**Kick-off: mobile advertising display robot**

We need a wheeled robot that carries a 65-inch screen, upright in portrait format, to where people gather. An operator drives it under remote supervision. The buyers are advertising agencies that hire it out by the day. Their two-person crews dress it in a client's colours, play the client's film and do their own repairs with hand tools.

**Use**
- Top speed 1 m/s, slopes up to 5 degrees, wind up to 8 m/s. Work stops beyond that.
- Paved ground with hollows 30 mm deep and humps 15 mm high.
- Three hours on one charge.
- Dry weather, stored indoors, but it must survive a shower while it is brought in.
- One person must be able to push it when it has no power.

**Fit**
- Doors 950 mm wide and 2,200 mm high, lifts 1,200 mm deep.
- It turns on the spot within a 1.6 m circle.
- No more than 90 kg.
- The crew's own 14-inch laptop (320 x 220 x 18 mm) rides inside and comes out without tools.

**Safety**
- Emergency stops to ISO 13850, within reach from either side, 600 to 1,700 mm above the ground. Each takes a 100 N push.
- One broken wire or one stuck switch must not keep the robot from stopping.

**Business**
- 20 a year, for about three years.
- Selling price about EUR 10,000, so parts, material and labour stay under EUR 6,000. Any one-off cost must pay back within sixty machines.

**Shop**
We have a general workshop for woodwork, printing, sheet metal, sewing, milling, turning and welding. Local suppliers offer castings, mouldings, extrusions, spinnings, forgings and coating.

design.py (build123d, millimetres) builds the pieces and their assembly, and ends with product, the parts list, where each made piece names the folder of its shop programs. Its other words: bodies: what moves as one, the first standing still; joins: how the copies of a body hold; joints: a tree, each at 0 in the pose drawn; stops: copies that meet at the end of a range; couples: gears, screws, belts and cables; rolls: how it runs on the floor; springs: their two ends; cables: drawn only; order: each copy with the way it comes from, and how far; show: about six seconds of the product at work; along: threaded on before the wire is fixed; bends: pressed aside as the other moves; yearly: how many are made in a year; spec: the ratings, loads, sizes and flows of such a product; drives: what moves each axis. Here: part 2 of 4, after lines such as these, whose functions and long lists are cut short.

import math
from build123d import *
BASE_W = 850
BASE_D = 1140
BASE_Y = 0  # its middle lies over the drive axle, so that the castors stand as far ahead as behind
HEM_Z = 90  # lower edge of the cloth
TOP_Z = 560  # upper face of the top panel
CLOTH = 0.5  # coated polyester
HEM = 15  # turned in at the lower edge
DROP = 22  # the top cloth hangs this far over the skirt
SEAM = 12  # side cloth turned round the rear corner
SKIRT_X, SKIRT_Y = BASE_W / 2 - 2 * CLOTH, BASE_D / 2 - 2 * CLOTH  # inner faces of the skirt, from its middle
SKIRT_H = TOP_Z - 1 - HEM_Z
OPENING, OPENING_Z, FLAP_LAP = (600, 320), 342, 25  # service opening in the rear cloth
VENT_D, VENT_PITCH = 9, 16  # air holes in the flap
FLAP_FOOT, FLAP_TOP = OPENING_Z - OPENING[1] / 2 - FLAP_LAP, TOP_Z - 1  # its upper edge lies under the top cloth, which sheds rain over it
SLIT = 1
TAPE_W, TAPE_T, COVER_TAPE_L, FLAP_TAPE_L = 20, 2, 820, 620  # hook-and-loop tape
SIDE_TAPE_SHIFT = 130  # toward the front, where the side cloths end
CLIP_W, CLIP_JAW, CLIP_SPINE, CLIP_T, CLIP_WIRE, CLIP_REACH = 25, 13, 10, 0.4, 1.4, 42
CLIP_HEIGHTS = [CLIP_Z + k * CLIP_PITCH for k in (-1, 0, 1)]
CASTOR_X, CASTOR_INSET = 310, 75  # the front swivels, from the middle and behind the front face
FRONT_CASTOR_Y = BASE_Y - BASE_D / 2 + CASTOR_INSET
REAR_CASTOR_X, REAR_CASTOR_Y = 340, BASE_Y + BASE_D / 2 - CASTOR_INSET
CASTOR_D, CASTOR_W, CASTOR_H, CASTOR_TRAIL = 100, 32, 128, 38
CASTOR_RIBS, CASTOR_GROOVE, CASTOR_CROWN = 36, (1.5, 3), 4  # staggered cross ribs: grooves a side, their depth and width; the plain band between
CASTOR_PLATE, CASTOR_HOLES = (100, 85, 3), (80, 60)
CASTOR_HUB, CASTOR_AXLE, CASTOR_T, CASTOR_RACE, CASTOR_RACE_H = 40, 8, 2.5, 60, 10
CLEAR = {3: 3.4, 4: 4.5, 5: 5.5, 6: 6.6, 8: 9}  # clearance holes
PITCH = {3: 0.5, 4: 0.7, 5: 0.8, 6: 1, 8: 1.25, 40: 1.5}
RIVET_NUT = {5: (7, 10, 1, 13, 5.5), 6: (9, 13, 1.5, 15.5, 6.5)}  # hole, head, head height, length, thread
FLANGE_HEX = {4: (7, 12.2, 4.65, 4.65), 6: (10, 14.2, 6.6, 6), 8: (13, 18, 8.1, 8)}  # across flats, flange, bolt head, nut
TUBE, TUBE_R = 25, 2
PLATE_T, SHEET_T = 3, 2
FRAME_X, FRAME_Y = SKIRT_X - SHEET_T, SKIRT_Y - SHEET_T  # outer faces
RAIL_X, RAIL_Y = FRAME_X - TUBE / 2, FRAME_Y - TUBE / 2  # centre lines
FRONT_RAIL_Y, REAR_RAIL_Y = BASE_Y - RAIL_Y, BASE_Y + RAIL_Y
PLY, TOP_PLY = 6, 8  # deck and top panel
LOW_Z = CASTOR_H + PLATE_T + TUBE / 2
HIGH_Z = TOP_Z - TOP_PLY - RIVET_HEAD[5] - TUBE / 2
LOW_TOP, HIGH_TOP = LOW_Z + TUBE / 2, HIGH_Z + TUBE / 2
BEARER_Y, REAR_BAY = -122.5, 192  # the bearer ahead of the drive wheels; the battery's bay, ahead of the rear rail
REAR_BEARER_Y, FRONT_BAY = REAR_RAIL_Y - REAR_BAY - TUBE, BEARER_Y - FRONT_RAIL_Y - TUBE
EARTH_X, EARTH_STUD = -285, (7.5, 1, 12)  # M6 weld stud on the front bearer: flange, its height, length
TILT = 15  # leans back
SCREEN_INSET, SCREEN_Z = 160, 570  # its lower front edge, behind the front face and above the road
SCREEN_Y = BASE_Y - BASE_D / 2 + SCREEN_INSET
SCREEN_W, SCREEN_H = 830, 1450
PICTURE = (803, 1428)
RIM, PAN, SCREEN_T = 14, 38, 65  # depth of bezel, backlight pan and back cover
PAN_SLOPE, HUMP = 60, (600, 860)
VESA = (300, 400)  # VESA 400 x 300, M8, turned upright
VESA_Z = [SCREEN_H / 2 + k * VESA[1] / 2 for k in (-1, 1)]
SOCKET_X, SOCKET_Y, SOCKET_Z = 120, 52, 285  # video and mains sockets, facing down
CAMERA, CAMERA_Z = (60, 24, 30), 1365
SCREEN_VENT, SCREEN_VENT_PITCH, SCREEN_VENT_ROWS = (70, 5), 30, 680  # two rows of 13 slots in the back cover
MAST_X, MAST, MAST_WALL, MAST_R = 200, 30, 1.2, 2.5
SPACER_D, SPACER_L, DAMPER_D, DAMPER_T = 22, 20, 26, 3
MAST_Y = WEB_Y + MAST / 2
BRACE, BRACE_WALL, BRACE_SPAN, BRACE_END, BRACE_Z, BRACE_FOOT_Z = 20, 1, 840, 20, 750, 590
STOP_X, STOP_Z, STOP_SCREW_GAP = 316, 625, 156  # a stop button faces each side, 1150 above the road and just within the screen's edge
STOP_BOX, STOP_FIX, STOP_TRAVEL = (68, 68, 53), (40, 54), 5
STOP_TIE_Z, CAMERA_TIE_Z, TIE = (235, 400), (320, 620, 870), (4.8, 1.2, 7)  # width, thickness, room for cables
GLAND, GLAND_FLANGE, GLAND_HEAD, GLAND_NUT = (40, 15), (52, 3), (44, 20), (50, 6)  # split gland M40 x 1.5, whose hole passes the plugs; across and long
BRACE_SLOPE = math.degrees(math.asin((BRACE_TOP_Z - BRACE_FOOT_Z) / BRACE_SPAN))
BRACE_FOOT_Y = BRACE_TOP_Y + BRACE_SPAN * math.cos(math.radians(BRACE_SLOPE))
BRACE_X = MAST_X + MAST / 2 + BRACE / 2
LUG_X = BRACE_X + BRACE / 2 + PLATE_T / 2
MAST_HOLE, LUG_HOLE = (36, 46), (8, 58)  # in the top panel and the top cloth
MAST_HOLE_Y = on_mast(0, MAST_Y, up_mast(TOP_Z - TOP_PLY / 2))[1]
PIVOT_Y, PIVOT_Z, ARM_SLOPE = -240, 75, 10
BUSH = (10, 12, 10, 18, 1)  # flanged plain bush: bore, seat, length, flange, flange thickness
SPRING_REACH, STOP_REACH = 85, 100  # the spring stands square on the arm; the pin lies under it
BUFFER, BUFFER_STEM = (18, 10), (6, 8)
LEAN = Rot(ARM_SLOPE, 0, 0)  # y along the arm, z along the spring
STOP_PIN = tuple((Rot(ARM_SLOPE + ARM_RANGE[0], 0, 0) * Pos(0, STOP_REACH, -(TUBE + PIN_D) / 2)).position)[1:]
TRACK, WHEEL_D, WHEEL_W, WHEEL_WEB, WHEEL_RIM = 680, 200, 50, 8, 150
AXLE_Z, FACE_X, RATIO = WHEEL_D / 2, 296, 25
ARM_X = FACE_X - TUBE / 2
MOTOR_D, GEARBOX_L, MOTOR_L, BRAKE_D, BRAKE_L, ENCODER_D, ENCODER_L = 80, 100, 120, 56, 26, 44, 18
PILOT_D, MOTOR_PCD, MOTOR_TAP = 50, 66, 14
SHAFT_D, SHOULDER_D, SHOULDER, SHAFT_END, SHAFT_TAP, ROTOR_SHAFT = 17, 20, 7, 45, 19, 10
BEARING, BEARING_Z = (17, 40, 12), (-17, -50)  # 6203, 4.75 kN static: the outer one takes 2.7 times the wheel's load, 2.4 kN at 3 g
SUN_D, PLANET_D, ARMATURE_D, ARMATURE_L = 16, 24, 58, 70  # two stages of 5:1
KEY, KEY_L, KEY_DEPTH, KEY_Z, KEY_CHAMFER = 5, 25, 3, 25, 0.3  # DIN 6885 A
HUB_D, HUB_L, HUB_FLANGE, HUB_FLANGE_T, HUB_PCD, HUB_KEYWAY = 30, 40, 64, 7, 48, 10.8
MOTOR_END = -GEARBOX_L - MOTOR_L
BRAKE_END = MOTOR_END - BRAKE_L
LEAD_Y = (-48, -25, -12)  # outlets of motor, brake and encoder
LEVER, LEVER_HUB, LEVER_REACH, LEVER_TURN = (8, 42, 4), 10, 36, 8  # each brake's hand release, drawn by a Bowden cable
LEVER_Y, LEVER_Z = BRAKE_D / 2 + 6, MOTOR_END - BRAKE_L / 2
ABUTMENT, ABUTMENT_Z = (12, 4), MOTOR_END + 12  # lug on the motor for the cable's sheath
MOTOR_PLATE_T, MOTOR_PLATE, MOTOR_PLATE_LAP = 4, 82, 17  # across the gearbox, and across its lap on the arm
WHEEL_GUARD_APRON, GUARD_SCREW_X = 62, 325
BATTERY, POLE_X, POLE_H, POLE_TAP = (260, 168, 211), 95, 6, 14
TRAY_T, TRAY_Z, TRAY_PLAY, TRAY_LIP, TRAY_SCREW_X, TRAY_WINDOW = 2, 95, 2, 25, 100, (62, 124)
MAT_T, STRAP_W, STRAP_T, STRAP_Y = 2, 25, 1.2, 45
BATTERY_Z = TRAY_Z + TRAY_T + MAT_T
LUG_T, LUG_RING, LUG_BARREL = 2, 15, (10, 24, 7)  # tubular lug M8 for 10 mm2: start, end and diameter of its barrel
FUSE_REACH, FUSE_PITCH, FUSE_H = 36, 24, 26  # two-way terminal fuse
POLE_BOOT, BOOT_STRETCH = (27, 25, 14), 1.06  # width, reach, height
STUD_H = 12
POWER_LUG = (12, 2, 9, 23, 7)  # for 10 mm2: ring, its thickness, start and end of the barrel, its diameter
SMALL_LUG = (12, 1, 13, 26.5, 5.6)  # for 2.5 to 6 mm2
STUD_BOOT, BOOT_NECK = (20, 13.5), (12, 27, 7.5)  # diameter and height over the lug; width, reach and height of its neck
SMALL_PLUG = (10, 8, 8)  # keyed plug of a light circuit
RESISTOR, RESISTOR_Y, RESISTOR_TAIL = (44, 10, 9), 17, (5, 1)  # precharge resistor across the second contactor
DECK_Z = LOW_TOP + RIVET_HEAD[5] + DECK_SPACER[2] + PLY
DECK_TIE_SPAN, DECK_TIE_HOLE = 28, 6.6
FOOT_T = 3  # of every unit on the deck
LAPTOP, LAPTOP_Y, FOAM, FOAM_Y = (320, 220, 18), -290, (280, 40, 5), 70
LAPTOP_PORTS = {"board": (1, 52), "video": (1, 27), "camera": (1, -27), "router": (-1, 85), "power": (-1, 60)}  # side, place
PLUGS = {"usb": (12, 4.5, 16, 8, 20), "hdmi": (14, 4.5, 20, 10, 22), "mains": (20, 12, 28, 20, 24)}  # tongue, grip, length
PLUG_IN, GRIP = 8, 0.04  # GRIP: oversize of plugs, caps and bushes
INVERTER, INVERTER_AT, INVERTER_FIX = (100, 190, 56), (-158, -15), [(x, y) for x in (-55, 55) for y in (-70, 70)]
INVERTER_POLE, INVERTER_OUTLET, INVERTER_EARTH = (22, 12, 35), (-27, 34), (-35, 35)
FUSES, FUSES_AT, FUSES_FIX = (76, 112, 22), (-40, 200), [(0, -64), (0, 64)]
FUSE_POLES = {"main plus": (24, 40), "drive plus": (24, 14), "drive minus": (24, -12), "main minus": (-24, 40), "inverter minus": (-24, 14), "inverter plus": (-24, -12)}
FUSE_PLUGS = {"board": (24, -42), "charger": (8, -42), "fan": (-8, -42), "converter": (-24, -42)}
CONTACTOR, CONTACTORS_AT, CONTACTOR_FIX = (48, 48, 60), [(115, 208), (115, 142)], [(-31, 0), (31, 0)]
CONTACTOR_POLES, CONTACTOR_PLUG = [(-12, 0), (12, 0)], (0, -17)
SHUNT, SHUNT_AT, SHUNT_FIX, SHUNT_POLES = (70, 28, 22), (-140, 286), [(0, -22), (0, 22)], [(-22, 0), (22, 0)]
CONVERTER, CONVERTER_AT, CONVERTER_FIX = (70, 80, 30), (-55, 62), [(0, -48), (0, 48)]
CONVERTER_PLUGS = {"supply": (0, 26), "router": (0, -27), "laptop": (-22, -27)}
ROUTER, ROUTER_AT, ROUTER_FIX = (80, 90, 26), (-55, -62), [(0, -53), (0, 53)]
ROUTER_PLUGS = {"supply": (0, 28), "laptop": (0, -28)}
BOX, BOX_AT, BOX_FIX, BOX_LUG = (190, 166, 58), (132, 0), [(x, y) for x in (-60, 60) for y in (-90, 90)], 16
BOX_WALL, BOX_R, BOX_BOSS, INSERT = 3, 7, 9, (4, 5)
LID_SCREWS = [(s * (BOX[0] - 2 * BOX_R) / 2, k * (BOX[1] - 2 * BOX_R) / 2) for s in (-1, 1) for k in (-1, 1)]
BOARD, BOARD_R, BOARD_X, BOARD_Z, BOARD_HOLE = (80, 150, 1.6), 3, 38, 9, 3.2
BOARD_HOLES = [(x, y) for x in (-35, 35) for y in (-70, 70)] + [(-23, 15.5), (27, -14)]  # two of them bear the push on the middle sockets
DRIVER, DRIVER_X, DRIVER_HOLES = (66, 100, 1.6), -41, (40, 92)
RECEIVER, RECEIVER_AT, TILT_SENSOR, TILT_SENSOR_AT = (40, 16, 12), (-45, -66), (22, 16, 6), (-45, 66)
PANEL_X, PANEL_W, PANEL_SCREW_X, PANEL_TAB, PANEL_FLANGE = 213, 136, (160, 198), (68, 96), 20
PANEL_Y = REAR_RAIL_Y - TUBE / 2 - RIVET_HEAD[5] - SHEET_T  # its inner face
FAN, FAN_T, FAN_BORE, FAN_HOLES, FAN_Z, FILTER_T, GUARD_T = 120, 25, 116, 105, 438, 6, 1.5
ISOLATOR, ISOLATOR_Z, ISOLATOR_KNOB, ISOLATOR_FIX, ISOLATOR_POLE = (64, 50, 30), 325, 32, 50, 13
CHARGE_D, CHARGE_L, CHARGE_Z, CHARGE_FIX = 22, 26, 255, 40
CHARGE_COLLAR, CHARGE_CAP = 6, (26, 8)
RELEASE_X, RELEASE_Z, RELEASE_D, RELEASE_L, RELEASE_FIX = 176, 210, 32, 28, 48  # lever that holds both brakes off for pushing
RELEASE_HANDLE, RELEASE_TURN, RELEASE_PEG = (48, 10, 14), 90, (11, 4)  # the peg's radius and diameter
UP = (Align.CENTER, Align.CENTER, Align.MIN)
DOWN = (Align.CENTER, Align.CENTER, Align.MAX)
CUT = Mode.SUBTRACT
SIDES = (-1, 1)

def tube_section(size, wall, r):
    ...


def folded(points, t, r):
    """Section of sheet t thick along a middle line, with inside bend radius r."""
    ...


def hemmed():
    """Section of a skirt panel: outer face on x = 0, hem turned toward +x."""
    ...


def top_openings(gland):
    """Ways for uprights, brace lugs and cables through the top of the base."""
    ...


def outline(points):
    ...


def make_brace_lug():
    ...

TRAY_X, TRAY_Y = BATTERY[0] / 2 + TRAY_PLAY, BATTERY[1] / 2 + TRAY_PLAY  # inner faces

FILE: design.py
def make_control_box_lid():
    with BuildPart() as lid:
        with BuildSketch():
            RectangleRounded(*BOX[:2], BOX_R)
            with Locations(LID_SCREWS):
                Circle(CLEAR[3] / 2 + 0.1, mode=CUT)
        extrude(amount=BOX_WALL)
    return lid.part


def make_control_board():
    with BuildPart() as board:
        with BuildSketch():
            RectangleRounded(*BOARD[:2], BOARD_R)
            with Locations(BOARD_HOLES):
                Circle(BOARD_HOLE / 2, mode=CUT)
        extrude(amount=BOARD[2])
    return board.part


# ================================================================ cover
def make_front_cloth():
    """The outer face is y = 0, the hem's fold z = 0."""
    with BuildPart() as cloth:
        extrude(Plane.YZ * hemmed(), amount=SKIRT_X, both=True)
    return cloth.part


def make_rear_cloth():
    with BuildPart() as cloth:
        extrude(Plane.YZ * hemmed(), amount=SKIRT_X, both=True)
        with BuildSketch(Plane.XZ):
            with Locations((0, OPENING_Z - HEM_Z)):
                RectangleRounded(*OPENING, 25)
        extrude(amount=-4 * CLOTH, mode=CUT)
    return cloth.part


def side_cloth(hand):
    """The outer face is y = 0; the rear seam lies at x = hand * SKIRT_Y."""
    rear, t = SKIRT_Y - CLOTH / 2, CLOTH
    with BuildPart() as cloth:
        extrude(Plane.YZ * hemmed(), amount=SKIRT_Y - 3, both=True)
        plan = folded([(-hand * SKIRT_Y, t / 2), (hand * rear, t / 2), (hand * rear, SEAM)], t, t)
        extrude(Plane.XY.offset(HEM + 2) * plan, amount=SKIRT_H - HEM - 2, dir=(0, 0, 1))
        with BuildSketch(Plane.XZ):  # the clips' inner jaws pass here
            with Locations([(-hand * SKIRT_Y, z - HEM_Z) for z in CLIP_HEIGHTS]):
                RectangleRounded(2 * CLIP_SPINE - 4, CLIP_W + 3, 2)
        extrude(amount=-t, mode=CUT)
    return cloth.part


def make_left_cloth():
    return side_cloth(-1)


def make_right_cloth():
    return side_cloth(1)


FLAP_X, FRONT_FLAP_Y, REAR_FLAP_Y = BASE_W / 2 + TAPE_T, BASE_Y - BASE_D / 2, BASE_Y + BASE_D / 2 + 2 * TAPE_T + CLOTH  # outer faces of the top cloth


def make_top_cloth():
    """The underside is z = 0; the four flaps are open at the corners, and three of them lie on tapes."""
    t, corner = CLOTH, 3
    across, along = (-FLAP_X + t / 2, FLAP_X - t / 2), (FRONT_FLAP_Y + t / 2, REAR_FLAP_Y - t / 2)
    with BuildPart() as cloth:
        for plane, (a, b), (start, end) in ((Plane.XZ.offset(-sum(along) / 2), across, along), (Plane.YZ, along, across)):
            extrude(plane * folded([(a, -DROP), (a, t / 2), (b, t / 2), (b, -DROP)], t, 2 * t), amount=(end - start + t) / 2 - corner, both=True)
        with BuildSketch(Plane.XY.offset(t)):
            add(top_openings(GLAND_FLANGE[0] + 4))
            for side in SIDES:
                with Locations((side * (MAST_X + BASE_W / 4), MAST_HOLE_Y)):
                    Rectangle(BASE_W / 2, SLIT)
                with Locations((side * LUG_X, BRACE_FOOT_Y)):
                    Rectangle(SLIT, BASE_D / 4, align=(Align.CENTER, Align.MIN))
        extrude(amount=-DROP - t, mode=CUT)
    return cloth.part


def make_service_flap():
    """Origin on its lower edge."""
    with BuildPart() as flap:
        with BuildSketch():
            RectangleRounded(OPENING[0] + 2 * FLAP_LAP, FLAP_TOP - FLAP_FOOT, 15, align=(Align.CENTER, Align.MIN))
            with Locations((PANEL_X, FAN_Z - FLAP_FOOT)):
                with GridLocations(VENT_PITCH, 0, 7, 1):
                    SlotOverall(FAN - 20, VENT_D, rotation=90, mode=CUT)
        extrude(amount=CLOTH)
    return flap.part


def make_laptop_pad():
    with BuildPart() as pad:
        with BuildSketch():
            RectangleRounded(*FOAM[:2], 5)
        extrude(amount=FOAM[2])
    return pad.part


# ================================================================ bought: television
def make_screen_bezel():
    with BuildPart() as bezel:
        with BuildSketch(Plane.XZ):
            with Locations((0, SCREEN_H / 2)):
                RectangleRounded(SCREEN_W, SCREEN_H, 2)
                Rectangle(*PICTURE, mode=CUT)
        extrude(amount=-RIM)
        with Locations((0, 1.5 + RIM / 2, SCREEN_H / 2)):
            Box(SCREEN_W - 4, RIM, SCREEN_H - 4, mode=CUT)
    return bezel.part


def make_lcd_panel():
    """Glass cell, films and diffuser."""
    with BuildPart() as panel:
        with Locations((0, 1.5, SCREEN_H / 2)):
            Box(SCREEN_W - 8, 4.5, SCREEN_H - 8, align=(Align.CENTER, Align.MIN, Align.CENTER))
    return panel.part


def make_backlight_pan():
    with BuildPart() as pan:
        for wall, mode in ((0, Mode.ADD), (1, CUT)):
            for y, inset in ((6 - wall, 2 + 4 * wall), (RIM - wall, 2 + 4 * wall), (PAN - wall, PAN_SLOPE + wall)):
                with BuildSketch(Plane.XZ.offset(-y)):
                    with Locations((0, SCREEN_H / 2)):
                        Rectangle(SCREEN_W - 2 * inset, SCREEN_H - 2 * inset)
            loft(ruled=True, mode=mode)
    return pan.part


def make_led_strip():
    with BuildPart() as strip:
        Box(18, 1200, 1, align=UP)
        with GridLocations(0, 128, 1, 10):  # lenses
            Cone(7.5, 5, 6, align=UP)
    return strip.part


def make_screen_back():
    centre = SCREEN_H / 2
    with BuildPart() as back:
        for wall, mode in ((0, Mode.ADD), (2, CUT)):
            for y, inset in ((PAN, wall), (SCREEN_T - wall, 15 + wall)):
                with BuildSketch(Plane.XZ.offset(-y)):
                    with Locations((0, centre)):
                        RectangleRounded(HUMP[0] - 2 * inset, HUMP[1] - 2 * inset, 40 - inset)
            loft(ruled=True, mode=mode)
        with BuildSketch(Plane.XZ.offset(-PAN)):
            with Locations((0, centre)):
                with GridLocations(*VESA, 2, 2):
                    Circle(DAMPER_D / 2 + 1)
            with Locations([(s * SOCKET_X, SOCKET_Z + 15) for s in SIDES]):
                Rectangle(50, 30)
        extrude(amount=PAN - SCREEN_T)
        with BuildSketch(Plane.XZ.offset(-SCREEN_T)):  # VESA inserts, M8, and the vents
            with Locations((0, centre)):
                with GridLocations(*VESA, 2, 2):
                    Circle(8 / 2)
                with GridLocations(SCREEN_VENT_PITCH, SCREEN_VENT_ROWS, 13, 2):
                    SlotOverall(*SCREEN_VENT, rotation=90)
        extrude(amount=20, mode=CUT)
        for side, kind in zip(SIDES, ("mains", "hdmi")):
            with Locations((side * SOCKET_X, SOCKET_Y, SOCKET_Z)):
                Box(*PLUGS[kind][:2], PLUG_IN, align=UP, mode=CUT)
    return back.part


def screen_board(size, parts):
    """A board on four pressed bosses, with its tall parts: (x, y, length, width, height)."""
    with BuildPart() as board:
        with GridLocations(size[0] - 16, size[1] - 16, 2, 2):
            Cone(7, 4, 4, align=UP)
        with Locations((0, 0, 4)):
            Box(*size, 1.6, align=UP)
        for x, y, *body in parts:
            with Locations((x, y, 5.6)):
                Box(*body, align=UP)
    return board.part


def make_screen_power_board():
    return screen_board((200, 260), [(-40, 60, 45, 45, 16), (40, 60, 35, 35, 15), (0, -10, 150, 12, 17), (-50, -70, 50, 22, 16), (40, -80, 28, 24, 14)])


def make_screen_video_board():
    return screen_board((150, 200), [(0, 20, 60, 60, 12), (-20, -85, 80, 14, 9), (50, -30, 22, 45, 10)])


def make_screen_timing_board():
    return screen_board((60, 140), [(0, 0, 22, 22, 3), (-20, 0, 6, 90, 3)])


def make_screen_speaker():
    with BuildPart() as speaker:
        with BuildSketch():
            SlotOverall(130, 45, rotation=90)
        extrude(amount=10, taper=20)
        Cylinder(16, 22, align=UP)
    return speaker.part


def make_camera():
    """Its adhesive foot is z = 0; the lens looks along +z."""
    length, width, height = CAMERA
    with BuildPart() as camera:
        with BuildSketch():
            SlotOverall(length, width)
        extrude(amount=height)
        fillet(camera.faces().sort_by(Axis.Z)[-1].edges(), 3)
        Cylinder(8, height + 5, align=UP)
        with Locations((0, 0, height + 5)):
            Hole(6, 2)
    return camera.part


# ================================================================ bought: binder clip
CLIP_GRIP = (SHEET_T + CLOTH) / 2  # half of what the jaws grip
CLIP_EYE = CLIP_GRIP + CLIP_T + CLIP_WIRE / 2 + 0.1


def make_clip_body():
    """The gripped edge lies on x = 0, the jaws reach toward -x."""
    g, t, half = CLIP_GRIP, CLIP_T, CLIP_SPINE / 2
    jaw = [(0, half - t), (2 - CLIP_JAW, g), (-CLIP_JAW - 1, g), (-CLIP_JAW - 1, g + t), (2 - CLIP_JAW, g + t), (t, half + 0.1)]
    with BuildPart() as body:
        extrude(outline(jaw + [(x, -y) for x, y in reversed(jaw)]), amount=CLIP_W / 2, both=True)
        with Locations([(-CLIP_JAW, s * CLIP_EYE, k * (CLIP_W / 2 - 1)) for s in SIDES for k in SIDES]):
            Cylinder(CLIP_WIRE / 2 + t, 2)
            Cylinder(CLIP_WIRE / 2 + 0.02, 2, mode=CUT)
    return body.part


def make_clip_handle():
    """Folded flat on the cloth; its hinge is the z axis."""
    length = CLIP_REACH - CLIP_JAW
    with BuildPart() as handle:
        with BuildLine(Plane.XZ) as wire:
            FilletPolyline((0, CLIP_W / 2), (0, 7.5), (-0.4 * length, 4.6), radius=1.5)
            Spline((-0.4 * length, 4.6), (-0.58 * length, 2.6), (-0.83 * length, 5.6), (-length, 0), tangents=((-0.4 * length, -2.9), (0, -1)))
            mirror(about=Plane.XY)
        with BuildSketch(Plane.XY.offset(CLIP_W / 2)):
            Circle(CLIP_WIRE / 2)
        sweep(path=wire.wire())
    return handle.part


# ================================================================ bought: castor
def make_castor_plate():
    """The plate's top is z = 0."""
    length, width, t = CASTOR_PLATE
    floor = t + CASTOR_RACE_H + CASTOR_T
    with BuildPart() as plate:
        with BuildSketch():
            RectangleRounded(length, width, 2.5 * t)
            with GridLocations(*CASTOR_HOLES, 2, 2):
                Circle(CLEAR[8] / 2, mode=CUT)
        extrude(amount=-t)
        with Locations((0, 0, -t)):  # upper ball race and king pin
            Cone(0.46 * CASTOR_RACE, 0.36 * CASTOR_RACE, 0.45 * CASTOR_RACE_H, align=DOWN)
            Cylinder(CASTOR_AXLE / 2 + 1, floor + 0.2 - t, align=DOWN)
        with Locations((0, 0, -floor - 0.2)):
            Cone(0.6 * CASTOR_AXLE, 0.9 * CASTOR_AXLE, 0.3 * CASTOR_AXLE, align=DOWN)
    return plate.part


def make_castor_fork():
    """The wheel trails toward -y."""
    top, axle = -CASTOR_PLATE[2] - CASTOR_RACE_H, CASTOR_D / 2 - CASTOR_H
    with BuildPart() as fork:
        with BuildSketch(Plane.XZ):  # a crown and two legs
            with Locations((0, top - CASTOR_H)):
                RectangleRounded(CASTOR_HUB + 2 * CASTOR_T, 2 * CASTOR_H, 2.5 * CASTOR_T)
                RectangleRounded(CASTOR_HUB, 2 * CASTOR_H - 2 * CASTOR_T, 1.5 * CASTOR_T, mode=CUT)
        extrude(amount=CASTOR_D, both=True)
        with BuildSketch(Plane.YZ):
            with Locations((-CASTOR_TRAIL, axle)):
                Circle(1.3 * CASTOR_AXLE)
            with Locations((0, top - CASTOR_RACE_H / 2)):
                Rectangle(CASTOR_RACE, CASTOR_RACE_H)
            make_hull()
        extrude(amount=CASTOR_D, both=True, mode=Mode.INTERSECT)
        with Locations((0, 0, top)):  # lower ball race
            Cone(CASTOR_RACE / 2, 0.46 * CASTOR_RACE, 0.5 * CASTOR_RACE_H, align=UP)
            Cylinder(CASTOR_AXLE / 2 + 1.1, 3 * CASTOR_RACE_H, mode=CUT)
        with Locations(Location((0, -CASTOR_TRAIL, axle), (0, 90, 0))):
            Cylinder(CASTOR_AXLE / 2, CASTOR_HUB + 2 * CASTOR_T + 1.6 * CASTOR_AXLE)
        for side in SIDES:  # head and nut of the axle bolt
            with BuildSketch(Plane((side * (CASTOR_HUB / 2 + CASTOR_T), -CASTOR_TRAIL, axle), (0, 1, 0), (side, 0, 0))):
                RegularPolygon(0.8 * CASTOR_AXLE, 6, major_radius=False)
            extrude(amount=0.65 * CASTOR_AXLE)
    return fork.part


def make_castor_wheel():
    with BuildPart() as wheel:
        Cylinder(CASTOR_D / 2, CASTOR_W)
        fillet(wheel.edges().filter_by(GeomType.CIRCLE), 0.28 * CASTOR_W)
        for side in SIDES:
            with Locations((0, 0, side * (CASTOR_CROWN + CASTOR_W) / 2)):
                with PolarLocations(CASTOR_D / 2, CASTOR_RIBS, side * 90 / CASTOR_RIBS):
                    Box(2 * CASTOR_GROOVE[0], CASTOR_GROOVE[1], CASTOR_W, mode=CUT)
        with Locations([(0, 0, s * CASTOR_W / 2) for s in SIDES]):
            Cylinder(0.38 * CASTOR_D, 0.06 * CASTOR_W, mode=CUT)  # the rim lies in from the tread
            Cylinder(0.33 * CASTOR_D, 0.6 * CASTOR_W, mode=CUT)
        Cylinder(0.9 * CASTOR_AXLE + 2, CASTOR_HUB - 0.4)
        Hole(CASTOR_AXLE / 2 + 0.1)
    return wheel.part


# ================================================================ bought: gearmotor and drive wheel
RING_D = SUN_D + 2 * PLANET_D
CARRIER_Z = BEARING_Z[1] - 3  # face of the output stage's carrier
ARMATURE_Z = -GEARBOX_L - 20


def make_gearbox_case():
    with BuildPart() as case:
        Cylinder(MOTOR_D / 2, GEARBOX_L, align=DOWN)
        Cylinder(PILOT_D / 2, MOTOR_PLATE_T, align=UP)
        chamfer(case.faces().sort_by(Axis.Z)[-1].edges(), 0.5)
        Hole(ROTOR_SHAFT / 2 + 0.05)
        for d, top, length in ((BEARING[1], MOTOR_PLATE_T, MOTOR_PLATE_T - BEARING_Z[0]), (BEARING[1] - 4, BEARING_Z[0], BEARING_Z[0] - BEARING_Z[1]),
                               (BEARING[1], BEARING_Z[1] + BEARING[2], BEARING[2] + 2), (RING_D + 0.4, BEARING_Z[1] - 2, 43)):
            with Locations((0, 0, top)):
                Cylinder(d / 2, length, align=DOWN, mode=CUT)
        with PolarLocations(MOTOR_PCD / 2, 4, 45):
            Cylinder(6 / 2, MOTOR_TAP, align=DOWN, mode=CUT)  # M6
    return case.part


def make_output_shaft():
    """Shaft, carriers and planets of both stages as one body, without teeth"""
    with BuildPart() as shaft:
        for d, low, high in ((SHAFT_D, CARRIER_Z, SHAFT_END), (SHOULDER_D, BEARING_Z[0] + BEARING[2], SHOULDER),
                             (RING_D - 8, CARRIER_Z - 5, CARRIER_Z), (RING_D - 8, CARRIER_Z - 25, CARRIER_Z - 20)):
            with Locations((0, 0, low)):
                Cylinder(d / 2, high - low, align=UP)
        chamfer(shaft.faces().sort_by(Axis.Z)[-1].edges(), 1)
        with Locations((0, 0, SHAFT_END)):
            Hole(6 / 2, SHAFT_TAP)  # M6, DIN 332
        with Locations((0, 0, CARRIER_Z - 5)):
            with PolarLocations((SUN_D + PLANET_D) / 2, 3):
                Cylinder(PLANET_D / 2 - 0.2, 35, align=DOWN)
        with BuildSketch(Plane.YZ.offset(SHAFT_D / 2 - KEY_DEPTH)):
            with Locations((0, KEY_Z)):
                SlotOverall(KEY_L, KEY, rotation=90)
        extrude(amount=KEY, mode=CUT)
    return shaft.part


def ring(bore, outside, width):
    with BuildPart() as part:
        Cylinder(outside / 2, width, align=UP)
        Hole(bore / 2)
    return part.part


def make_output_bearing_inner():
    return ring(BEARING[0], 24.5, BEARING[2])


def make_output_bearing_outer():
    return ring(24.6, BEARING[1], BEARING[2])


def make_shaft_seal():
    with BuildPart() as seal:
        Cylinder(BEARING[1] / 2, 7, align=DOWN)
        with Locations((0, 0, -2)):
            Cylinder(BEARING[1] / 2 - 2, 5, align=DOWN, mode=CUT)
        Hole(SHOULDER_D / 2 + 0.03)
    return seal.part


def make_motor_stator():
    """Can, two magnets, brush holders and end bell."""
    with BuildPart() as stator:
        with Locations((0, 0, MOTOR_END)):
            Cylinder(MOTOR_D / 2, MOTOR_L, align=UP)
            with Locations((0, LEAD_Y[0] + 6, 0)):  # terminal box
                Box(24, 28, 26, align=UP)
        with BuildSketch(Plane.XY.offset(ABUTMENT_Z)):
            Rectangle(ABUTMENT[0], LEVER_Y + LEVER_REACH + ABUTMENT[0] / 2, align=(Align.CENTER, Align.MIN))
            with Locations((0, LEVER_Y + LEVER_REACH)):
                Circle(5.2 / 2, mode=CUT)
        extrude(amount=ABUTMENT[1] / 2, both=True)
        with Locations((0, 0, MOTOR_END + 8)):
            Cylinder(MOTOR_D / 2 - 3, MOTOR_L, align=UP, mode=CUT)
            with PolarLocations(25.2, 2):
                Box(24, 10, 18, align=UP)
        with BuildSketch(Plane.XY.offset(ARMATURE_Z)):
            Circle(MOTOR_D / 2 - 2)
            Circle(ARMATURE_D / 2 + 0.5, mode=CUT)
            Rectangle(16, MOTOR_D, mode=CUT)
        extrude(amount=-ARMATURE_L)
        with Locations((0, 0, MOTOR_END)):
            Cylinder(ROTOR_SHAFT / 2 + 0.05, 8, align=UP, mode=CUT)
    return stator.part


def make_motor_rotor():
    with BuildPart() as rotor:
        with BuildSketch(Plane.XY.offset(ARMATURE_Z)):
            Circle(ARMATURE_D / 2)
            with PolarLocations(ARMATURE_D / 2, 12):
                Rectangle(6, 2.5, mode=CUT)
        extrude(amount=-ARMATURE_L)
        for d, low, high in ((ROTOR_SHAFT, BRAKE_END - 9, CARRIER_Z - 32), (SUN_D, CARRIER_Z - 41.8, CARRIER_Z - 26), (46, ARMATURE_Z - ARMATURE_L - 3, ARMATURE_Z + 10),
                             (26, MOTOR_END + 8.2, ARMATURE_Z - ARMATURE_L)):  # shaft, sun, winding heads, commutator
            with Locations((0, 0, low)):
                Cylinder(d / 2, high - low, align=UP)
    return rotor.part


def make_brake_body():
    """The sides of the window in its lug are the hand lever's stops."""
    width, _, t = LEVER
    with BuildPart() as brake:
        with Locations((0, 0, MOTOR_END)):
            Cylinder(BRAKE_D / 2, BRAKE_L, align=DOWN)
            Cylinder(BRAKE_D / 2 - 6, 6, align=DOWN, mode=CUT)
        with Locations((0, LEVER_Y, LEVER_Z)):
            Box(width + 6, 2 * LEVER_HUB, 2 * LEVER_HUB)
        with BuildSketch(Plane.YZ):
            with Locations((LEVER_Y, LEVER_Z)):
                Circle(LEVER_HUB / 2 + 0.05)
                for turn in (0, LEVER_TURN):
                    Rectangle(2 * LEVER_HUB, t + 0.02, rotation=turn, align=(Align.MIN, Align.CENTER))
        extrude(amount=width / 2 + 0.1, both=True, mode=CUT)
        Hole(ROTOR_SHAFT / 2 + 4)
    return brake.part


def make_brake_lever():
    """It turns about x; the cable's wire passes its eye."""
    with BuildPart() as lever:
        Box(*LEVER, align=(Align.CENTER, Align.MIN, Align.CENTER))
        Cylinder(LEVER_HUB / 2, LEVER[0], rotation=(0, 90, 0))
        with Locations((0, LEVER_REACH)):
            Hole(2.5 / 2)
    return lever.part


def make_brake_disc():
    return ring(ROTOR_SHAFT, BRAKE_D - 16, 5.6)


def make_encoder_ring():
    return ring(ROTOR_SHAFT, 20, 6)


def make_encoder_reader():
    with BuildPart() as reader:
        Cylinder(ENCODER_D / 2, ENCODER_L, align=DOWN)
        fillet(reader.faces().sort_by(Axis.Z)[0].edges(), 3)
        Cylinder(ENCODER_D / 2 - 2, ENCODER_L - 3, align=DOWN, mode=CUT)
        with Locations((0, -15.5, -2)):
            Box(10, 10, ENCODER_L - 4, align=DOWN)
    return reader.part


def make_shaft_key():
    with BuildPart() as key:
        with BuildSketch():
            SlotOverall(KEY_L, KEY)
        extrude(amount=KEY)
        chamfer(key.faces().sort_by(Axis.Z)[0].edges() + key.faces().sort_by(Axis.Z)[-1].edges(), KEY_CHAMFER)
    return key.part


def make_wheel_centre():
    with BuildPart() as centre:
        Cylinder(WHEEL_RIM / 2, WHEEL_W - 4)
        with Locations([(0, 0, s * (WHEEL_W + WHEEL_WEB) / 2) for s in SIDES]):
            Cylinder(WHEEL_RIM / 2 - 5, WHEEL_W, mode=CUT)
        Hole((HUB_D + 0.1) / 2)
        with PolarLocations(HUB_PCD / 2, 4, 45):
            Hole(CLEAR[6] / 2)
        with PolarLocations(WHEEL_RIM / 3, 8):
            Hole(12)
    return centre.part


def make_drive_tyre():
    with BuildPart() as tyre:
        Cylinder(WHEEL_D / 2, WHEEL_W)
        fillet(tyre.edges().filter_by(GeomType.CIRCLE), 12)
        Hole(WHEEL_RIM / 2)
        with Locations([(0, 0, z) for z in (-7, 7)]):  # tread grooves
            Torus(WHEEL_D / 2, 2, mode=CUT)
    return tyre.part

# ================================================================ bought: power
def make_battery():
    length, width, height = BATTERY
    with BuildPart() as battery:
        with BuildSketch():
            RectangleRounded(length, width, 8)
        extrude(amount=height)
        fillet(battery.faces().sort_by(Axis.Z)[-1].edges(), 3)
        with BuildSketch(Plane.XY.offset(height - 26)):  # seam of the lid
            Rectangle(length + 2, width + 2)
            RectangleRounded(length - 3, width - 3, 6.5, mode=CUT)
        extrude(amount=2, mode=CUT)
        with Locations([(s * POLE_X, 0, height + POLE_H) for s in SIDES]):
            Cylinder(10, POLE_H, align=DOWN)
            Cylinder(8 / 2, POLE_TAP, align=DOWN, mode=CUT)  # M8
    return battery.part


def make_main_fuse():
    """A link from the pole into a moulded holder with two fuses: the main one, and beside it the charger's."""
    with BuildPart() as fuse:
        with BuildSketch():
            with Locations((FUSE_REACH / 2, 0)):
                SlotCenterToCenter(FUSE_REACH, LUG_RING)
            Circle(8.4 / 2, mode=CUT)
        extrude(amount=LUG_T)
        with Locations((FUSE_REACH, -FUSE_PITCH / 2)):
            Box(21, FUSE_PITCH + 21, FUSE_H, align=UP)
            with GridLocations(0, FUSE_PITCH, 1, 2):
                Cylinder(6 / 2, FUSE_H + STUD_H, align=UP)  # M6
    return fuse.part


def make_battery_lug():
    start, end, barrel = LUG_BARREL
    with BuildPart() as lug:
        with BuildSketch():
            Circle(LUG_RING / 2)
            Rectangle(start + 2, barrel, align=(Align.MIN, Align.CENTER))
            Circle(8.4 / 2, mode=CUT)
        extrude(amount=LUG_T)
        with Locations(Location((end, 0, barrel / 2 - 0.1), (0, 90, 0))):
            Cylinder(barrel / 2 - 0.2, end - start, align=DOWN)
    return lug.part


def make_terminal_boot():
    """Grips the terminal bolt's head, and covers pole, bolt and link or lug. The pole's face is z = 0."""
    (width, reach, height), (flats, _, head, _) = POLE_BOOT, FLANGE_HEX[8]
    with BuildPart() as boot:
        with BuildSketch(Plane.XY.offset(-POLE_H)):
            Circle(width / 2)
            Rectangle(reach, width, align=(Align.MIN, Align.CENTER))
        extrude(amount=POLE_H + height)
        fillet(boot.faces().sort_by(Axis.Z)[-1].edges(), 3)
        with BuildSketch(Plane.XY.offset(LUG_T + 2.2)):
            Circle(10.3)
            Rectangle(reach, LUG_RING + 1, align=(Align.MIN, Align.CENTER))
        extrude(amount=-height, mode=CUT)
        with Locations((LUG_BARREL[0] - 0.5, 0)):
            Box(reach, LUG_BARREL[2] + 1, LUG_BARREL[2] + 0.3, align=(Align.MIN, Align.CENTER, Align.MIN), mode=CUT)
        with BuildSketch(Plane.XY.offset(LUG_T)):
            RegularPolygon(flats / BOOT_STRETCH / 2, 6, major_radius=False)
        extrude(amount=head, mode=CUT)
    return boot.part


def make_stud_boot():
    """Grips the nut and covers stud, nut and lug; the lead leaves by its neck, along x. The nut's face is z = 0."""
    (across, height), (width, reach, neck), (flats, flange, _, nut) = STUD_BOOT, BOOT_NECK, FLANGE_HEX[6]
    skirt, barrel = SMALL_LUG[1], POWER_LUG[4] + 0.6
    with BuildPart() as boot:
        with Locations((0, 0, -skirt)):
            Cylinder(across / 2, height + skirt, align=UP)
            fillet(boot.faces().sort_by(Axis.Z)[-1].edges(), 4)
            Box(reach, width, neck + skirt, align=(Align.MIN, Align.CENTER, Align.MIN))
            Cylinder(flange / 2 + 0.4, skirt + 2, align=UP, mode=CUT)
            Cylinder(3.5, STUD_H + 0.5, align=UP, mode=CUT)
        with Locations((flange / 2 - 1, 0, -skirt)):
            Box(reach, barrel, POWER_LUG[4] - POWER_LUG[1] + skirt + 0.3, align=(Align.MIN, Align.CENTER, Align.MIN), mode=CUT)
        with BuildSketch():
            RegularPolygon(flats / BOOT_STRETCH / 2, 6, major_radius=False)
        extrude(amount=nut, mode=CUT)
    return boot.part


def make_precharge_resistor():
    """Its two rings lie under the lugs on the contactor's studs."""
    width, t = RESISTOR_TAIL
    with BuildPart() as resistor:
        with BuildSketch():
            with Locations(CONTACTOR_POLES):
                Circle(POWER_LUG[0] / 2)
                Rectangle(width, RESISTOR_Y, align=(Align.CENTER, Align.MIN))
                Circle(6.4 / 2, mode=CUT)
        extrude(amount=t)
        with Locations((0, RESISTOR_Y)):
            Box(*RESISTOR, align=UP)
    return resistor.part


def make_earth_stud():
    flange, height, length = EARTH_STUD
    with BuildPart() as stud:
        Cylinder(6 / 2, length, align=UP)  # M6
        chamfer(stud.faces().sort_by(Axis.Z)[-1].edges(), 0.6)
        Cylinder(flange / 2, height, align=UP)
    return stud.part


def make_lug(size):
    """For an M6 stud; the lead leaves along x."""
    across, t, start, end, barrel = size
    with BuildPart() as lug:
        with BuildSketch():
            Circle(across / 2)
            Rectangle(start + 1, 0.8 * barrel, align=(Align.MIN, Align.CENTER))
            Circle(6.4 / 2, mode=CUT)
        extrude(amount=t)
        with Locations(Location((end, 0, barrel / 2), (0, 90, 0))):
            Cylinder(barrel / 2 - 0.1, end - start, align=DOWN)
    return lug.part


def strap(path, r, buckle_z):
    """Closed webbing round a path in the x-z plane, with its cam buckle on top."""
    with BuildPart() as band:
        with BuildSketch(Plane.XZ) as loop:
            add(outline(path + [(-x, z) for x, z in reversed(path)]))
            fillet(loop.vertices(), r)
            inside = loop.face()
            offset(amount=STRAP_T)
            add(inside, mode=CUT)
        extrude(amount=STRAP_W / 2, both=True)
        with Locations((0, 0, buckle_z)):
            Box(40, STRAP_W + 6, 10, align=UP)
    return band.part


def make_battery_strap():
    top = BATTERY_Z - TRAY_Z + BATTERY[2]
    return strap([(TRAY_X + TRAY_T, 0), (TRAY_X + TRAY_T, TRAY_LIP + 1), (BATTERY[0] / 2, top)], 3, top)


def make_laptop_strap():
    top = FOAM[2] + LAPTOP[2]
    return strap([(LAPTOP[0] / 2 + 1.5, -PLY), (LAPTOP[0] / 2 + 1.5, top)], 1.5, top)


def cased(size, fix, plugs, studs=()):
    """A case on screw lugs, with keyed plugs and terminal studs on its top."""
    with BuildPart() as case:
        with BuildSketch():
            RectangleRounded(*size[:2], 4)
        extrude(amount=size[2])
        chamfer(case.faces().sort_by(Axis.Z)[-1].edges(), 1.5)
        with BuildSketch():
            with Locations(fix):
                RectangleRounded(18, 18, 2)
                Circle(CLEAR[4] / 2, mode=CUT)
        extrude(amount=FOOT_T)
        with Locations([(*at, size[2]) for at in plugs]):
            Box(*SMALL_PLUG, align=UP)
        if studs:
            with Locations([(*at, size[2]) for at in studs]):
                Cylinder(6 / 2, STUD_H, align=UP)  # M6
    return case.part


def make_inverter():
    width, length, height = INVERTER
    with BuildPart() as inverter:
        Box(width, length, height, align=UP)
        Box(width + 22, length, FOOT_T, align=UP)
        with Locations(INVERTER_FIX):
            Hole(CLEAR[4] / 2)
        with Locations((0, 0, height)):  # cooling ribs
            with GridLocations(10, 0, 9, 1):
                Box(5, length, 4, align=DOWN, mode=CUT)
        with Locations([Location((s * INVERTER_POLE[0], length / 2, INVERTER_POLE[2]), (-90, 0, 0)) for s in SIDES]):
            Cylinder(7, INVERTER_POLE[1], align=UP)
        with Locations(Location((-width / 2, *INVERTER_EARTH), (0, -90, 0))):
            Cylinder(4, SMALL_PLUG[2], align=UP)
        with Locations(Location((INVERTER_OUTLET[0], -length / 2, INVERTER_OUTLET[1]), (-90, 0, 0))):
            Box(*PLUGS["mains"][:2], PLUG_IN, align=UP, mode=CUT)
    return inverter.part


def make_fuse_block():
    return cased(FUSES, FUSES_FIX, FUSE_PLUGS.values(), FUSE_POLES.values())


def make_contactor():
    return cased(CONTACTOR, CONTACTOR_FIX, [CONTACTOR_PLUG], CONTACTOR_POLES)


def make_current_shunt():
    return cased(SHUNT, SHUNT_FIX, [(0, 0)], SHUNT_POLES)


def make_converter():
    return cased(CONVERTER, CONVERTER_FIX, CONVERTER_PLUGS.values())


def make_isolator_body():
    """Its face on the panel is z = 0; the studs point to -z."""
    with BuildPart() as body:
        with BuildSketch():
            RectangleRounded(*ISOLATOR[:2], 8)
        extrude(amount=-ISOLATOR[2])
        with GridLocations(2 * ISOLATOR_POLE, 0, 2, 1):
            Cylinder(6 / 2, ISOLATOR[2] + STUD_H, align=DOWN)  # M6
        with GridLocations(ISOLATOR_FIX, 0, 2, 1):
            Hole(4 / 2, 10)  # M4
        Hole(6.05, 8)
        with Locations((0, 0, -8)):
            Cylinder(8, 4, align=DOWN, mode=CUT)
    return body.part


def make_isolator_knob():
    with BuildPart() as knob:
        Cylinder(6, 8.1, align=DOWN)
        with Locations((0, 0, -8.1)):
            Cylinder(7.9, 3.8, align=DOWN)
        Cylinder(6, 0.1, align=UP)
        with Locations((0, 0, 0.1)):
            Cylinder(ISOLATOR_KNOB / 2, 9, align=UP)
        with BuildSketch(Plane.XY.offset(9)):
            SlotOverall(ISOLATOR_KNOB - 2, 9, rotation=90)
        extrude(amount=15)
    return knob.part


def make_charge_socket():
    """Its flange lies on z = 0."""
    with BuildPart() as socket:
        with BuildSketch():
            SlotOverall(CHARGE_FIX + 12, CHARGE_D + 6)
            with GridLocations(CHARGE_FIX, 0, 2, 1):
                Circle(CLEAR[4] / 2, mode=CUT)
        extrude(amount=FOOT_T)
        Cylinder(CHARGE_D / 2, CHARGE_L, align=DOWN)
        Cylinder(CHARGE_D / 2, FOOT_T + CHARGE_COLLAR, align=UP)
        with Locations((0, 0, FOOT_T + CHARGE_COLLAR)):
            with PolarLocations(4.5, 3, 90):
                Hole(1.3, 12)
    return socket.part


def make_socket_cap():
    """Stretched over the socket's collar; drawn without its tether"""
    across, height = CHARGE_CAP
    with BuildPart() as cap:
        Cylinder(across / 2, height, align=UP)
        fillet(cap.faces().sort_by(Axis.Z)[-1].edges(), 1.5)
        with BuildSketch(Plane.XY.offset(CHARGE_COLLAR)):  # pull tab
            with Locations((0, across / 2)):
                SlotOverall(across - 8, 10, rotation=90)
        extrude(amount=height - CHARGE_COLLAR)
        Cylinder(CHARGE_D / 2 - 0.3, CHARGE_COLLAR, align=UP, mode=CUT)
    return cap.part


def make_release_body():
    """Its flange lies on z = 0; a cam inside, undrawn, draws both cables in at the back and opens the switch. The slot's ends are the stops."""
    radius, peg = RELEASE_PEG
    with BuildPart() as body:
        with BuildSketch():
            SlotOverall(RELEASE_FIX + 12, RELEASE_D + 6, rotation=90)
            with GridLocations(0, RELEASE_FIX, 1, 2):
                Circle(CLEAR[4] / 2, mode=CUT)
        extrude(amount=FOOT_T)
        Cylinder(RELEASE_D / 2, RELEASE_L, align=DOWN)
        with BuildSketch(Plane.XY.offset(FOOT_T)):
            with BuildLine(mode=Mode.PRIVATE) as path:
                CenterArc((0, 0), radius, 0, RELEASE_TURN)
            SlotArc(path.edge(), peg + 0.04)
        extrude(amount=-FOOT_T, mode=CUT)
        Hole(6.05)
        with Locations((0, 0, FOOT_T - 8)):
            Cylinder(8, 4, align=DOWN, mode=CUT)
    return body.part


def make_release_lever():
    """Its hub lies just over the body's flange, which is z = 0; the cables leave the end of its stem"""
    (length, width, height), (radius, peg) = RELEASE_HANDLE, RELEASE_PEG
    with BuildPart() as lever:
        with BuildSketch(Plane.XY.offset(0.1)):
            Circle(RELEASE_D / 2 - 1)
        extrude(amount=height)
        with BuildSketch(Plane.XY.offset(height / 2)):
            with Locations((length / 2, 0)):
                SlotOverall(length, width)
        extrude(amount=height / 2 + 0.1)
        with Locations((0, 0, 0.1)):
            Cylinder(6, RELEASE_L + FOOT_T + 0.1, align=DOWN)
            with Locations((radius, 0)):
                Cylinder(peg / 2, FOOT_T - 0.4, align=DOWN)
        with Locations((0, 0, -8.1)):
            Cylinder(7.9, 3.8, align=DOWN)
    return lever.part


def make_stop_station():
    """Its back is z = 0; the gland points to -y."""
    length, width, height = STOP_BOX
    with BuildPart() as station:
        with BuildSketch():
            RectangleRounded(length, width, 6)
        extrude(amount=height)
        fillet(station.faces().sort_by(Axis.Z)[-1].edges(), 3)
        Cylinder(15, height + 11, align=UP)
        with Locations(Location((0, -width / 2, 14), (90, 0, 0))):
            Cylinder(11, 22, align=UP)
        with Locations((0, 0, height + 11)):
            Cylinder(8.05, 6, align=DOWN, mode=CUT)
        with Locations((0, 0, height + 5)):  # the plunger's collar travels here
            Cylinder(11, 3 + STOP_TRAVEL, align=DOWN, mode=CUT)
        with Locations([(s * STOP_FIX[0] / 2, s * STOP_FIX[1] / 2) for s in SIDES]):
            Cylinder(4 / 2, 10, align=UP, mode=CUT)  # M4
    return station.part


def make_stop_button():
    with BuildPart() as button:
        with Locations((0, 0, STOP_BOX[2] + 20)):
            Cylinder(20, 19, align=UP)
        fillet(button.faces().sort_by(Axis.Z)[-1].edges(), 9)
        with Locations((0, 0, STOP_BOX[2] + 5)):
            Cylinder(8, 15, align=UP)
            Cylinder(10.9, 3, align=DOWN)
    return button.part


def make_fan_frame():
    """The outlet, with the struts, is z = 0."""
    with BuildPart() as frame:
        with BuildSketch():
            RectangleRounded(FAN, FAN, 7)
            Circle(FAN_BORE / 2, mode=CUT)
            with GridLocations(FAN_HOLES, FAN_HOLES, 2, 2):
                Circle(4.3 / 2, mode=CUT)
        extrude(amount=FAN_T)
        Box(FAN - 2, 5, 3, align=UP)
        Box(5, FAN - 2, 3, align=UP)
        Cylinder(21, 3, align=UP)
        Cylinder(12, 17, align=UP)
        with Locations((0, 0, 17)):
            Cylinder(15, 3, align=DOWN)
    return frame.part


def make_fan_rotor():
    with BuildPart() as rotor:
        with PolarLocations(36, 7):
            with Locations(Location((0, 0, 14), (32, 0, 0))):
                Box(42, 30, 1.5)
        Cylinder(FAN_BORE / 2 - 1.5, FAN_T, align=UP, mode=Mode.INTERSECT)
        with Locations((0, 0, 4)):
            Cylinder(21, FAN_T - 5, align=UP)
        Cylinder(12.1, 17.1, align=UP, mode=CUT)
        with Locations((0, 0, 17.1)):
            Cylinder(15.1, 3.2, align=DOWN, mode=CUT)
    return rotor.part


def make_fan_filter():
    with BuildPart() as guard:
        with BuildSketch():
            RectangleRounded(FAN, FAN, 7)
            with GridLocations(FAN_HOLES, FAN_HOLES, 2, 2):
                Circle(4.3 / 2, mode=CUT)
            for r in range(16, FAN_BORE // 2, 10):
                with BuildSketch(mode=CUT):
                    Circle(r)
                    Circle(r - 7, mode=CUT)
                    Rectangle(FAN, 4, mode=CUT)
                    Rectangle(4, FAN, mode=CUT)
        extrude(amount=FILTER_T)
    return guard.part


def make_fan_guard():
    with BuildPart() as guard:
        with BuildSketch():
            for r in range(FAN_BORE // 2, 8, -7):
                Circle(r)
                Circle(r - GUARD_T, mode=CUT)
            for turn in (45, -45):
                Rectangle(FAN_HOLES * math.sqrt(2), 2 * GUARD_T, rotation=turn)
            with GridLocations(FAN_HOLES, FAN_HOLES, 2, 2):
                Circle(6)
                Circle(CLEAR[4] / 2, mode=CUT)
        extrude(amount=GUARD_T)
    return guard.part


# ================================================================ bought: computer and modules
def make_laptop():
    length, width, height = LAPTOP
    with BuildPart() as laptop:
        with BuildSketch():
            RectangleRounded(length, width, 10)
        extrude(amount=height)
        with BuildSketch(Plane.XY.offset(height - 6)):  # gap under the closed lid
            Rectangle(length + 2, width + 2)
            RectangleRounded(length - 4, width - 4, 8, mode=CUT)
        extrude(amount=1, mode=CUT)
        for name, (side, y) in LAPTOP_PORTS.items():
            tongue = PLUGS["hdmi" if name == "video" else "usb"]
            with Locations((side * (length - PLUG_IN) / 2, y, height / 3)):
                Box(PLUG_IN, *tongue[:2], mode=CUT)
    return laptop.part


def make_router():
    with BuildPart() as router:
        add(cased(ROUTER, ROUTER_FIX, ROUTER_PLUGS.values()))
        with Locations([(-30, s * 15, ROUTER[2]) for s in SIDES]):  # aerials
            Cone(5, 3.5, 130, align=UP)
    return router.part


def make_motor_driver():
    """Screw terminals along the -x edge, two heat sinks and the signal plug."""
    length, width, t = DRIVER
    with BuildPart() as driver:
        Box(length, width, t, align=UP)
        with GridLocations(*DRIVER_HOLES, 2, 2):
            Hole(BOARD_HOLE / 2)
        with Locations((4 - length / 2, 0, t)):
            Box(8, width - 1, 16, align=UP)
        with Locations([(-2, s * 20, t) for s in SIDES]):
            Box(34, 30, 3, align=UP)
            with GridLocations(0, 7, 1, 5):
                Box(34, 2, 14, align=UP)
        with Locations((length / 2 - 7, -10, t)):
            Box(6, 15, 8, align=UP)
    return driver.part


def module(size):
    with BuildPart() as case:
        Box(*size, align=UP)
        fillet(case.edges().filter_by(Axis.Z), 2)
    return case.part


def make_radio_receiver():
    return module(RECEIVER)


def make_tilt_sensor():
    return module(TILT_SENSOR)


def make_plug(kind):
    """The tongue goes into -z; the lead leaves along +z."""
    tongue_w, tongue_t, width, thickness, length = PLUGS[kind]
    with BuildPart() as plug:
        with BuildSketch():
            RectangleRounded(width, thickness, 2)
        extrude(amount=length)
        Box(tongue_w + GRIP, tongue_t + GRIP, PLUG_IN, align=DOWN)
    return plug.part


# ================================================================ bought: small parts
def make_flange_bolt(d, length):
    flats, flange, height, _ = FLANGE_HEX[d]
    with BuildPart() as bolt:
        with BuildSketch():
            RegularPolygon(flats / 2, 6, major_radius=False)
        extrude(amount=height)
        Cone(flange / 2, flange / 2 - 1.5, 2, align=UP)
        Cylinder(d / 2, length, align=DOWN)
        chamfer(bolt.faces().sort_by(Axis.Z)[0].edges(), 0.6 * PITCH[d])
    return bolt.part


def make_flange_nut(d):
    flats, flange, _, height = FLANGE_HEX[d]
    with BuildPart() as nut:
        with BuildSketch():
            RegularPolygon(flats / 2, 6, major_radius=False)
        extrude(amount=height)
        Cone(flange / 2, flange / 2 - 1.5, height / 4, align=UP)
        Hole(d / 2)
    return nut.part


def make_lock_nut():
    """ISO 7040, M8."""
    flats, hexagon, height = 13, 6.8, 9.2
    with BuildPart() as nut:
        with BuildSketch():
            RegularPolygon(flats / 2, 6, major_radius=False)
        extrude(amount=hexagon)
        Cylinder(0.47 * flats, height, align=UP)
        Hole(8 / 2)
    return nut.part


WASHER = {5: (5.3, 15, 1.2), 6: (6.6, 22, 2), 8: (8.4, 16, 1.6)}  # ISO 7093, ISO 7094, ISO 7089


def make_washer(d):
    return ring(*WASHER[d])


def make_rivet_nut(d):
    """The head seats on z = 0."""
    hole, head, head_h, length, thread = RIVET_NUT[d]
    with BuildPart() as nut:
        Cylinder(head / 2, head_h, align=UP)
        Cylinder(hole / 2 - 0.02, length - head_h, align=DOWN)
        Hole(d / 2)
        with Locations((0, 0, head_h)):
            Cylinder(0.56 * d, length - thread, align=DOWN, mode=CUT)
    return nut.part


def make_screw(standard, d, length):
    """Cap, button and pan screws bear on z = 0; a countersunk head ends there."""
    head, height = {"ISO4762": (1.5 * d + 1, d), "ISO7380": (1.9 * d, 0.55 * d), "ISO7045": (1.87 * d, 0.8 * d), "ISO10642": (2.24 * d, 0)}[standard]
    with BuildPart() as screw:
        if height:
            Cylinder(head / 2, height, align=UP)
            fillet(screw.faces().sort_by(Axis.Z)[-1].edges(), height * (0.1 if standard == "ISO4762" else 0.6))
        else:
            Cone(d / 2, head / 2, (head - d) / 2, align=DOWN)
        Cylinder(d / 2, length, align=DOWN)
        chamfer(screw.faces().sort_by(Axis.Z)[0].edges(), 0.6 * PITCH[d])
        with BuildSketch(Plane.XY.offset(height)):
            RegularPolygon(0.32 * d, 6, major_radius=False)
        extrude(amount=-0.4 * d, mode=CUT)
    return screw.part


def make_insert():
    with BuildPart() as insert:
        Cylinder(INSERT[0] / 2, INSERT[1], align=DOWN)
        Hole(3 / 2)
    return insert.part


def make_pivot_bush():
    bore, seat, length, flange, t = BUSH
    with BuildPart() as bush:
        Cylinder(flange / 2, t, align=UP)
        Cylinder((seat + GRIP) / 2, length - t, align=DOWN)
        chamfer(bush.faces().sort_by(Axis.Z)[0].edges(), 0.5)
        Hole(bore / 2)
    return bush.part


def make_arm_buffer():
    """It seats on z = 0; its stem is pushed into the bearer."""
    with BuildPart() as buffer:
        Cylinder(BUFFER[0] / 2, BUFFER[1], align=UP)
        fillet(buffer.faces().sort_by(Axis.Z)[-1].edges(), 3)
        Cylinder(BUFFER_STEM[0] / 2 + 0.25, BUFFER_STEM[1], align=DOWN)
        chamfer(buffer.faces().sort_by(Axis.Z)[0].edges(), 1)
    return buffer.part


def make_tube_plug(size, wall, r):
    with BuildPart() as plug:
        with BuildSketch():
            RectangleRounded(size, size, r)
        extrude(amount=4)
        fillet(plug.faces().sort_by(Axis.Z)[-1].edges(), 1.5)
        extrude(tube_section(size - 2 * wall + GRIP, 0.6, r - wall), amount=-12)
    return plug.part


def make_grommet(size, panel):
    hole, bore, flange, t = size
    with BuildPart() as grommet:
        Cylinder(flange / 2, t, align=UP)
        Cylinder(hole / 2, panel, align=DOWN)
        with Locations((0, 0, -panel)):  # the barb
            Cone(hole / 2 - 0.4, hole / 2 + 0.4, 3, align=DOWN)
        Hole(bore / 2)
        with PolarLocations(hole / 2, 4, 45):  # slits let the barbs spring
            Box(6, 2, panel + 3, align=DOWN, mode=CUT)
    return grommet.part


def make_gland(ways):
    """It seals on z = 0. Its two halves close round a slit rubber insert that grips each cable; drawn as one"""
    with BuildPart() as gland:
        Cylinder(GLAND_FLANGE[0] / 2, GLAND_FLANGE[1], align=UP)
        with BuildSketch():
            RegularPolygon(GLAND_HEAD[0] / 2, 6, major_radius=False)
        extrude(amount=GLAND_HEAD[1])
        Cylinder(GLAND[0] / 2, GLAND[1], align=DOWN)
        chamfer(gland.faces().sort_by(Axis.Z)[0].edges(), 1)
        Cylinder(GLAND[0] / 2 - 3, GLAND[1], align=DOWN, mode=CUT)
        for x, y, d in ways.values():
            with Locations((x, y)):
                Hole(d / 2)
    return gland.part


def make_gland_nut():
    with BuildPart() as nut:
        with BuildSketch():
            RegularPolygon(GLAND_NUT[0] / 2, 6, major_radius=False)
        extrude(amount=GLAND_NUT[1])
        Hole(GLAND[0] / 2)
    return nut.part


def make_upright_sealant():
    """Fills the top panel's hole round an upright; the panel's upper face is z = 0."""
    with BuildPart() as bead:
        with BuildSketch():
            RectangleRounded(*MAST_HOLE, 4)
        extrude(amount=-TOP_PLY)
        with BuildSketch(Plane(Location((0, 0, -TOP_PLY / 2), (-TILT, 0, 0)))):
            RectangleRounded(MAST, MAST, MAST_R)
        extrude(amount=MAST, both=True, mode=CUT)
    return bead.part


def make_lug_sealant():
    """Fills the top panel's slot round a brace lug."""
    with BuildPart() as bead:
        with BuildSketch():
            SlotOverall(LUG_HOLE[1], LUG_HOLE[0], rotation=90)
        extrude(amount=-TOP_PLY)
        add(Pos(0, 0, BRACE_FOOT_Z - TOP_Z) * Location(Plane.YZ) * make_brace_lug(), mode=CUT)
    return bead.part


def make_cable_tie():
    """Round an upright and the cables on its -x side."""
    width, t, room = TIE
    with BuildPart() as tie:
        with BuildSketch():
            with Locations((-room / 2, 0)):
                RectangleRounded(MAST + room + 2 * t, MAST + 2 * t, MAST_R + t)
                RectangleRounded(MAST + room, MAST, MAST_R, mode=CUT)
        extrude(amount=width / 2, both=True)
        with Locations((0, MAST / 2 + 3, 0)):
            Box(8, 6, 8)
    return tie.part


def make_deck_tie():
    """Through the deck, whose upper face is z = 0, and over the leads that lie on it."""
    width, t, room = TIE
    with BuildPart() as tie:
        with BuildSketch(Plane.XZ):
            with Locations((0, (room - PLY) / 2)):
                RectangleRounded(DECK_TIE_SPAN - 2 + 2 * t, room + PLY + 2 * t, 2 + t)
                RectangleRounded(DECK_TIE_SPAN - 2, room + PLY, 2, mode=CUT)
        extrude(amount=width / 2, both=True)
        with Locations((0, 0, room)):
            Box(8, 8, 6, align=UP)
    return tie.part


def make_hook_and_loop_tape(length):
    with BuildPart() as tape:
        Box(length, TAPE_W, TAPE_T, align=UP)
    return tape.part


# ================================================================ places
def seat(point, way=(0, 0, 1)):
    """A place whose z axis points along way."""
    return Location(Plane(point, z_dir=way))


X_OUT = {s: (s, 0, 0) for s in SIDES}
FRONT, BACK, UNDER = (0, -1, 0), (0, 1, 0), (0, 0, -1)
TO_BACK, TO_FRONT, OVER = Rot(-90, 0, 0), Rot(90, 0, 0), Rot(180, 0, 0)  # turn a piece's z axis that way
OUTWARD = {s: Rot(0, 0, 90 - s * 90) for s in SIDES}  # turns a piece's x axis to that side
SCREEN = Location((0, SCREEN_Y, SCREEN_Z), (-TILT, 0, 0))
UPRIGHTS = [SCREEN * Pos(s * MAST_X, MAST_Y, 0) for s in SIDES]
BRACES = [Location((s * BRACE_X, BRACE_FOOT_Y, BRACE_FOOT_Z), (90 - BRACE_SLOPE, 0, 0)) for s in SIDES]
DRIVES = [Location((s * FACE_X, 0, AXLE_Z), (0, s * 90, 0)) for s in SIDES]
PIVOTS = [Pos(s * ARM_X, PIVOT_Y, PIVOT_Z) for s in SIDES]
SPRINGS = [place * LEAN * Pos(0, SPRING_REACH, TUBE / 2) for place in PIVOTS]  # on the arms
CASTOR_AT = [(s * x, y, CASTOR_H) for x, y in ((CASTOR_X, FRONT_CASTOR_Y), (REAR_CASTOR_X, REAR_CASTOR_Y)) for s in SIDES]
CASTOR_BOLTS = [(x + s * CASTOR_HOLES[0] / 2, y + k * CASTOR_HOLES[1] / 2, z + PLATE_T) for x, y, z in CASTOR_AT for s in SIDES for k in SIDES]
PINS = [(s, PIVOT_Y + y, PIVOT_Z + z) for s in SIDES for y, z in ((0, 0), STOP_PIN)]
GUARD_SCREWS = [(s * x, y) for s in SIDES for x, y in ((GUARD_SCREW_X, BEARER_Y), (RAIL_X, BEARER_Y), (RAIL_X, -BEARER_Y))]
EARTH_AT = Pos(EARTH_X, BEARER_Y, LOW_TOP)
TRAY_SCREWS = [(s * TRAY_SCREW_X, y) for y in (REAR_BEARER_Y, REAR_RAIL_Y) for s in SIDES]
PANEL_SCREWS = [(x, z) for z in (LOW_Z, HIGH_Z) for x in PANEL_SCREW_X]
FAN_SCREWS = [(PANEL_X + s * FAN_HOLES / 2, FAN_Z + k * FAN_HOLES / 2) for s in SIDES for k in SIDES]
VESA_AT = [(s * VESA[0] / 2, z) for z in VESA_Z for s in SIDES]
RELEASE = Location((RELEASE_X, PANEL_Y + SHEET_T, RELEASE_Z)) * TO_BACK
SKIRT_FACES = [Pos(0, BASE_Y - shift) * Rot(0, 0, turn) * Pos(0, reach) for turn, reach, shift in (
    (90, FRAME_X, SIDE_TAPE_SHIFT), (-90, FRAME_X, SIDE_TAPE_SHIFT), (0, FRAME_Y, 0))]  # left, right, rear; y points out
FLAP_FACE = SKIRT_FACES[2] * Pos(0, 2 * (TAPE_T + CLOTH))
FLAP_TAPES = [(-TAPE_T - CLOTH, FLAP_FOOT + FLAP_LAP / 2), (-TAPE_T - CLOTH, TOP_Z - DROP / 2), (0, TOP_Z - DROP / 2)]  # two under the flap, and one over it
FACE_BACK = TO_BACK * Rot(0, 0, 180)  # z to the back, y up
CLIPS = [Location((s * SKIRT_X, BASE_Y - FRAME_Y - CLIP_GRIP, z), (0, 0, 90 - s * 90)) for s in SIDES for z in CLIP_HEIGHTS]
IN_BOX = Pos(*BOX_AT, DECK_Z)
STATIONS = [SCREEN * Location(Plane((s * STOP_X, MAST_Y, STOP_Z), (0, s, 0), X_OUT[s])) for s in SIDES]
LAPTOP_Z = DECK_Z + FOAM[2]
PORTS = {name: Location((side * LAPTOP[0] / 2, LAPTOP_Y + y, LAPTOP_Z + LAPTOP[2] / 3)) * Rot(0, side * 90, 90) for name, (side, y) in LAPTOP_PORTS.items()}
PORTS["inverter"] = Pos(INVERTER_AT[0] + INVERTER_OUTLET[0], INVERTER_AT[1] - INVERTER[1] / 2, DECK_Z + INVERTER_OUTLET[1]) * TO_FRONT
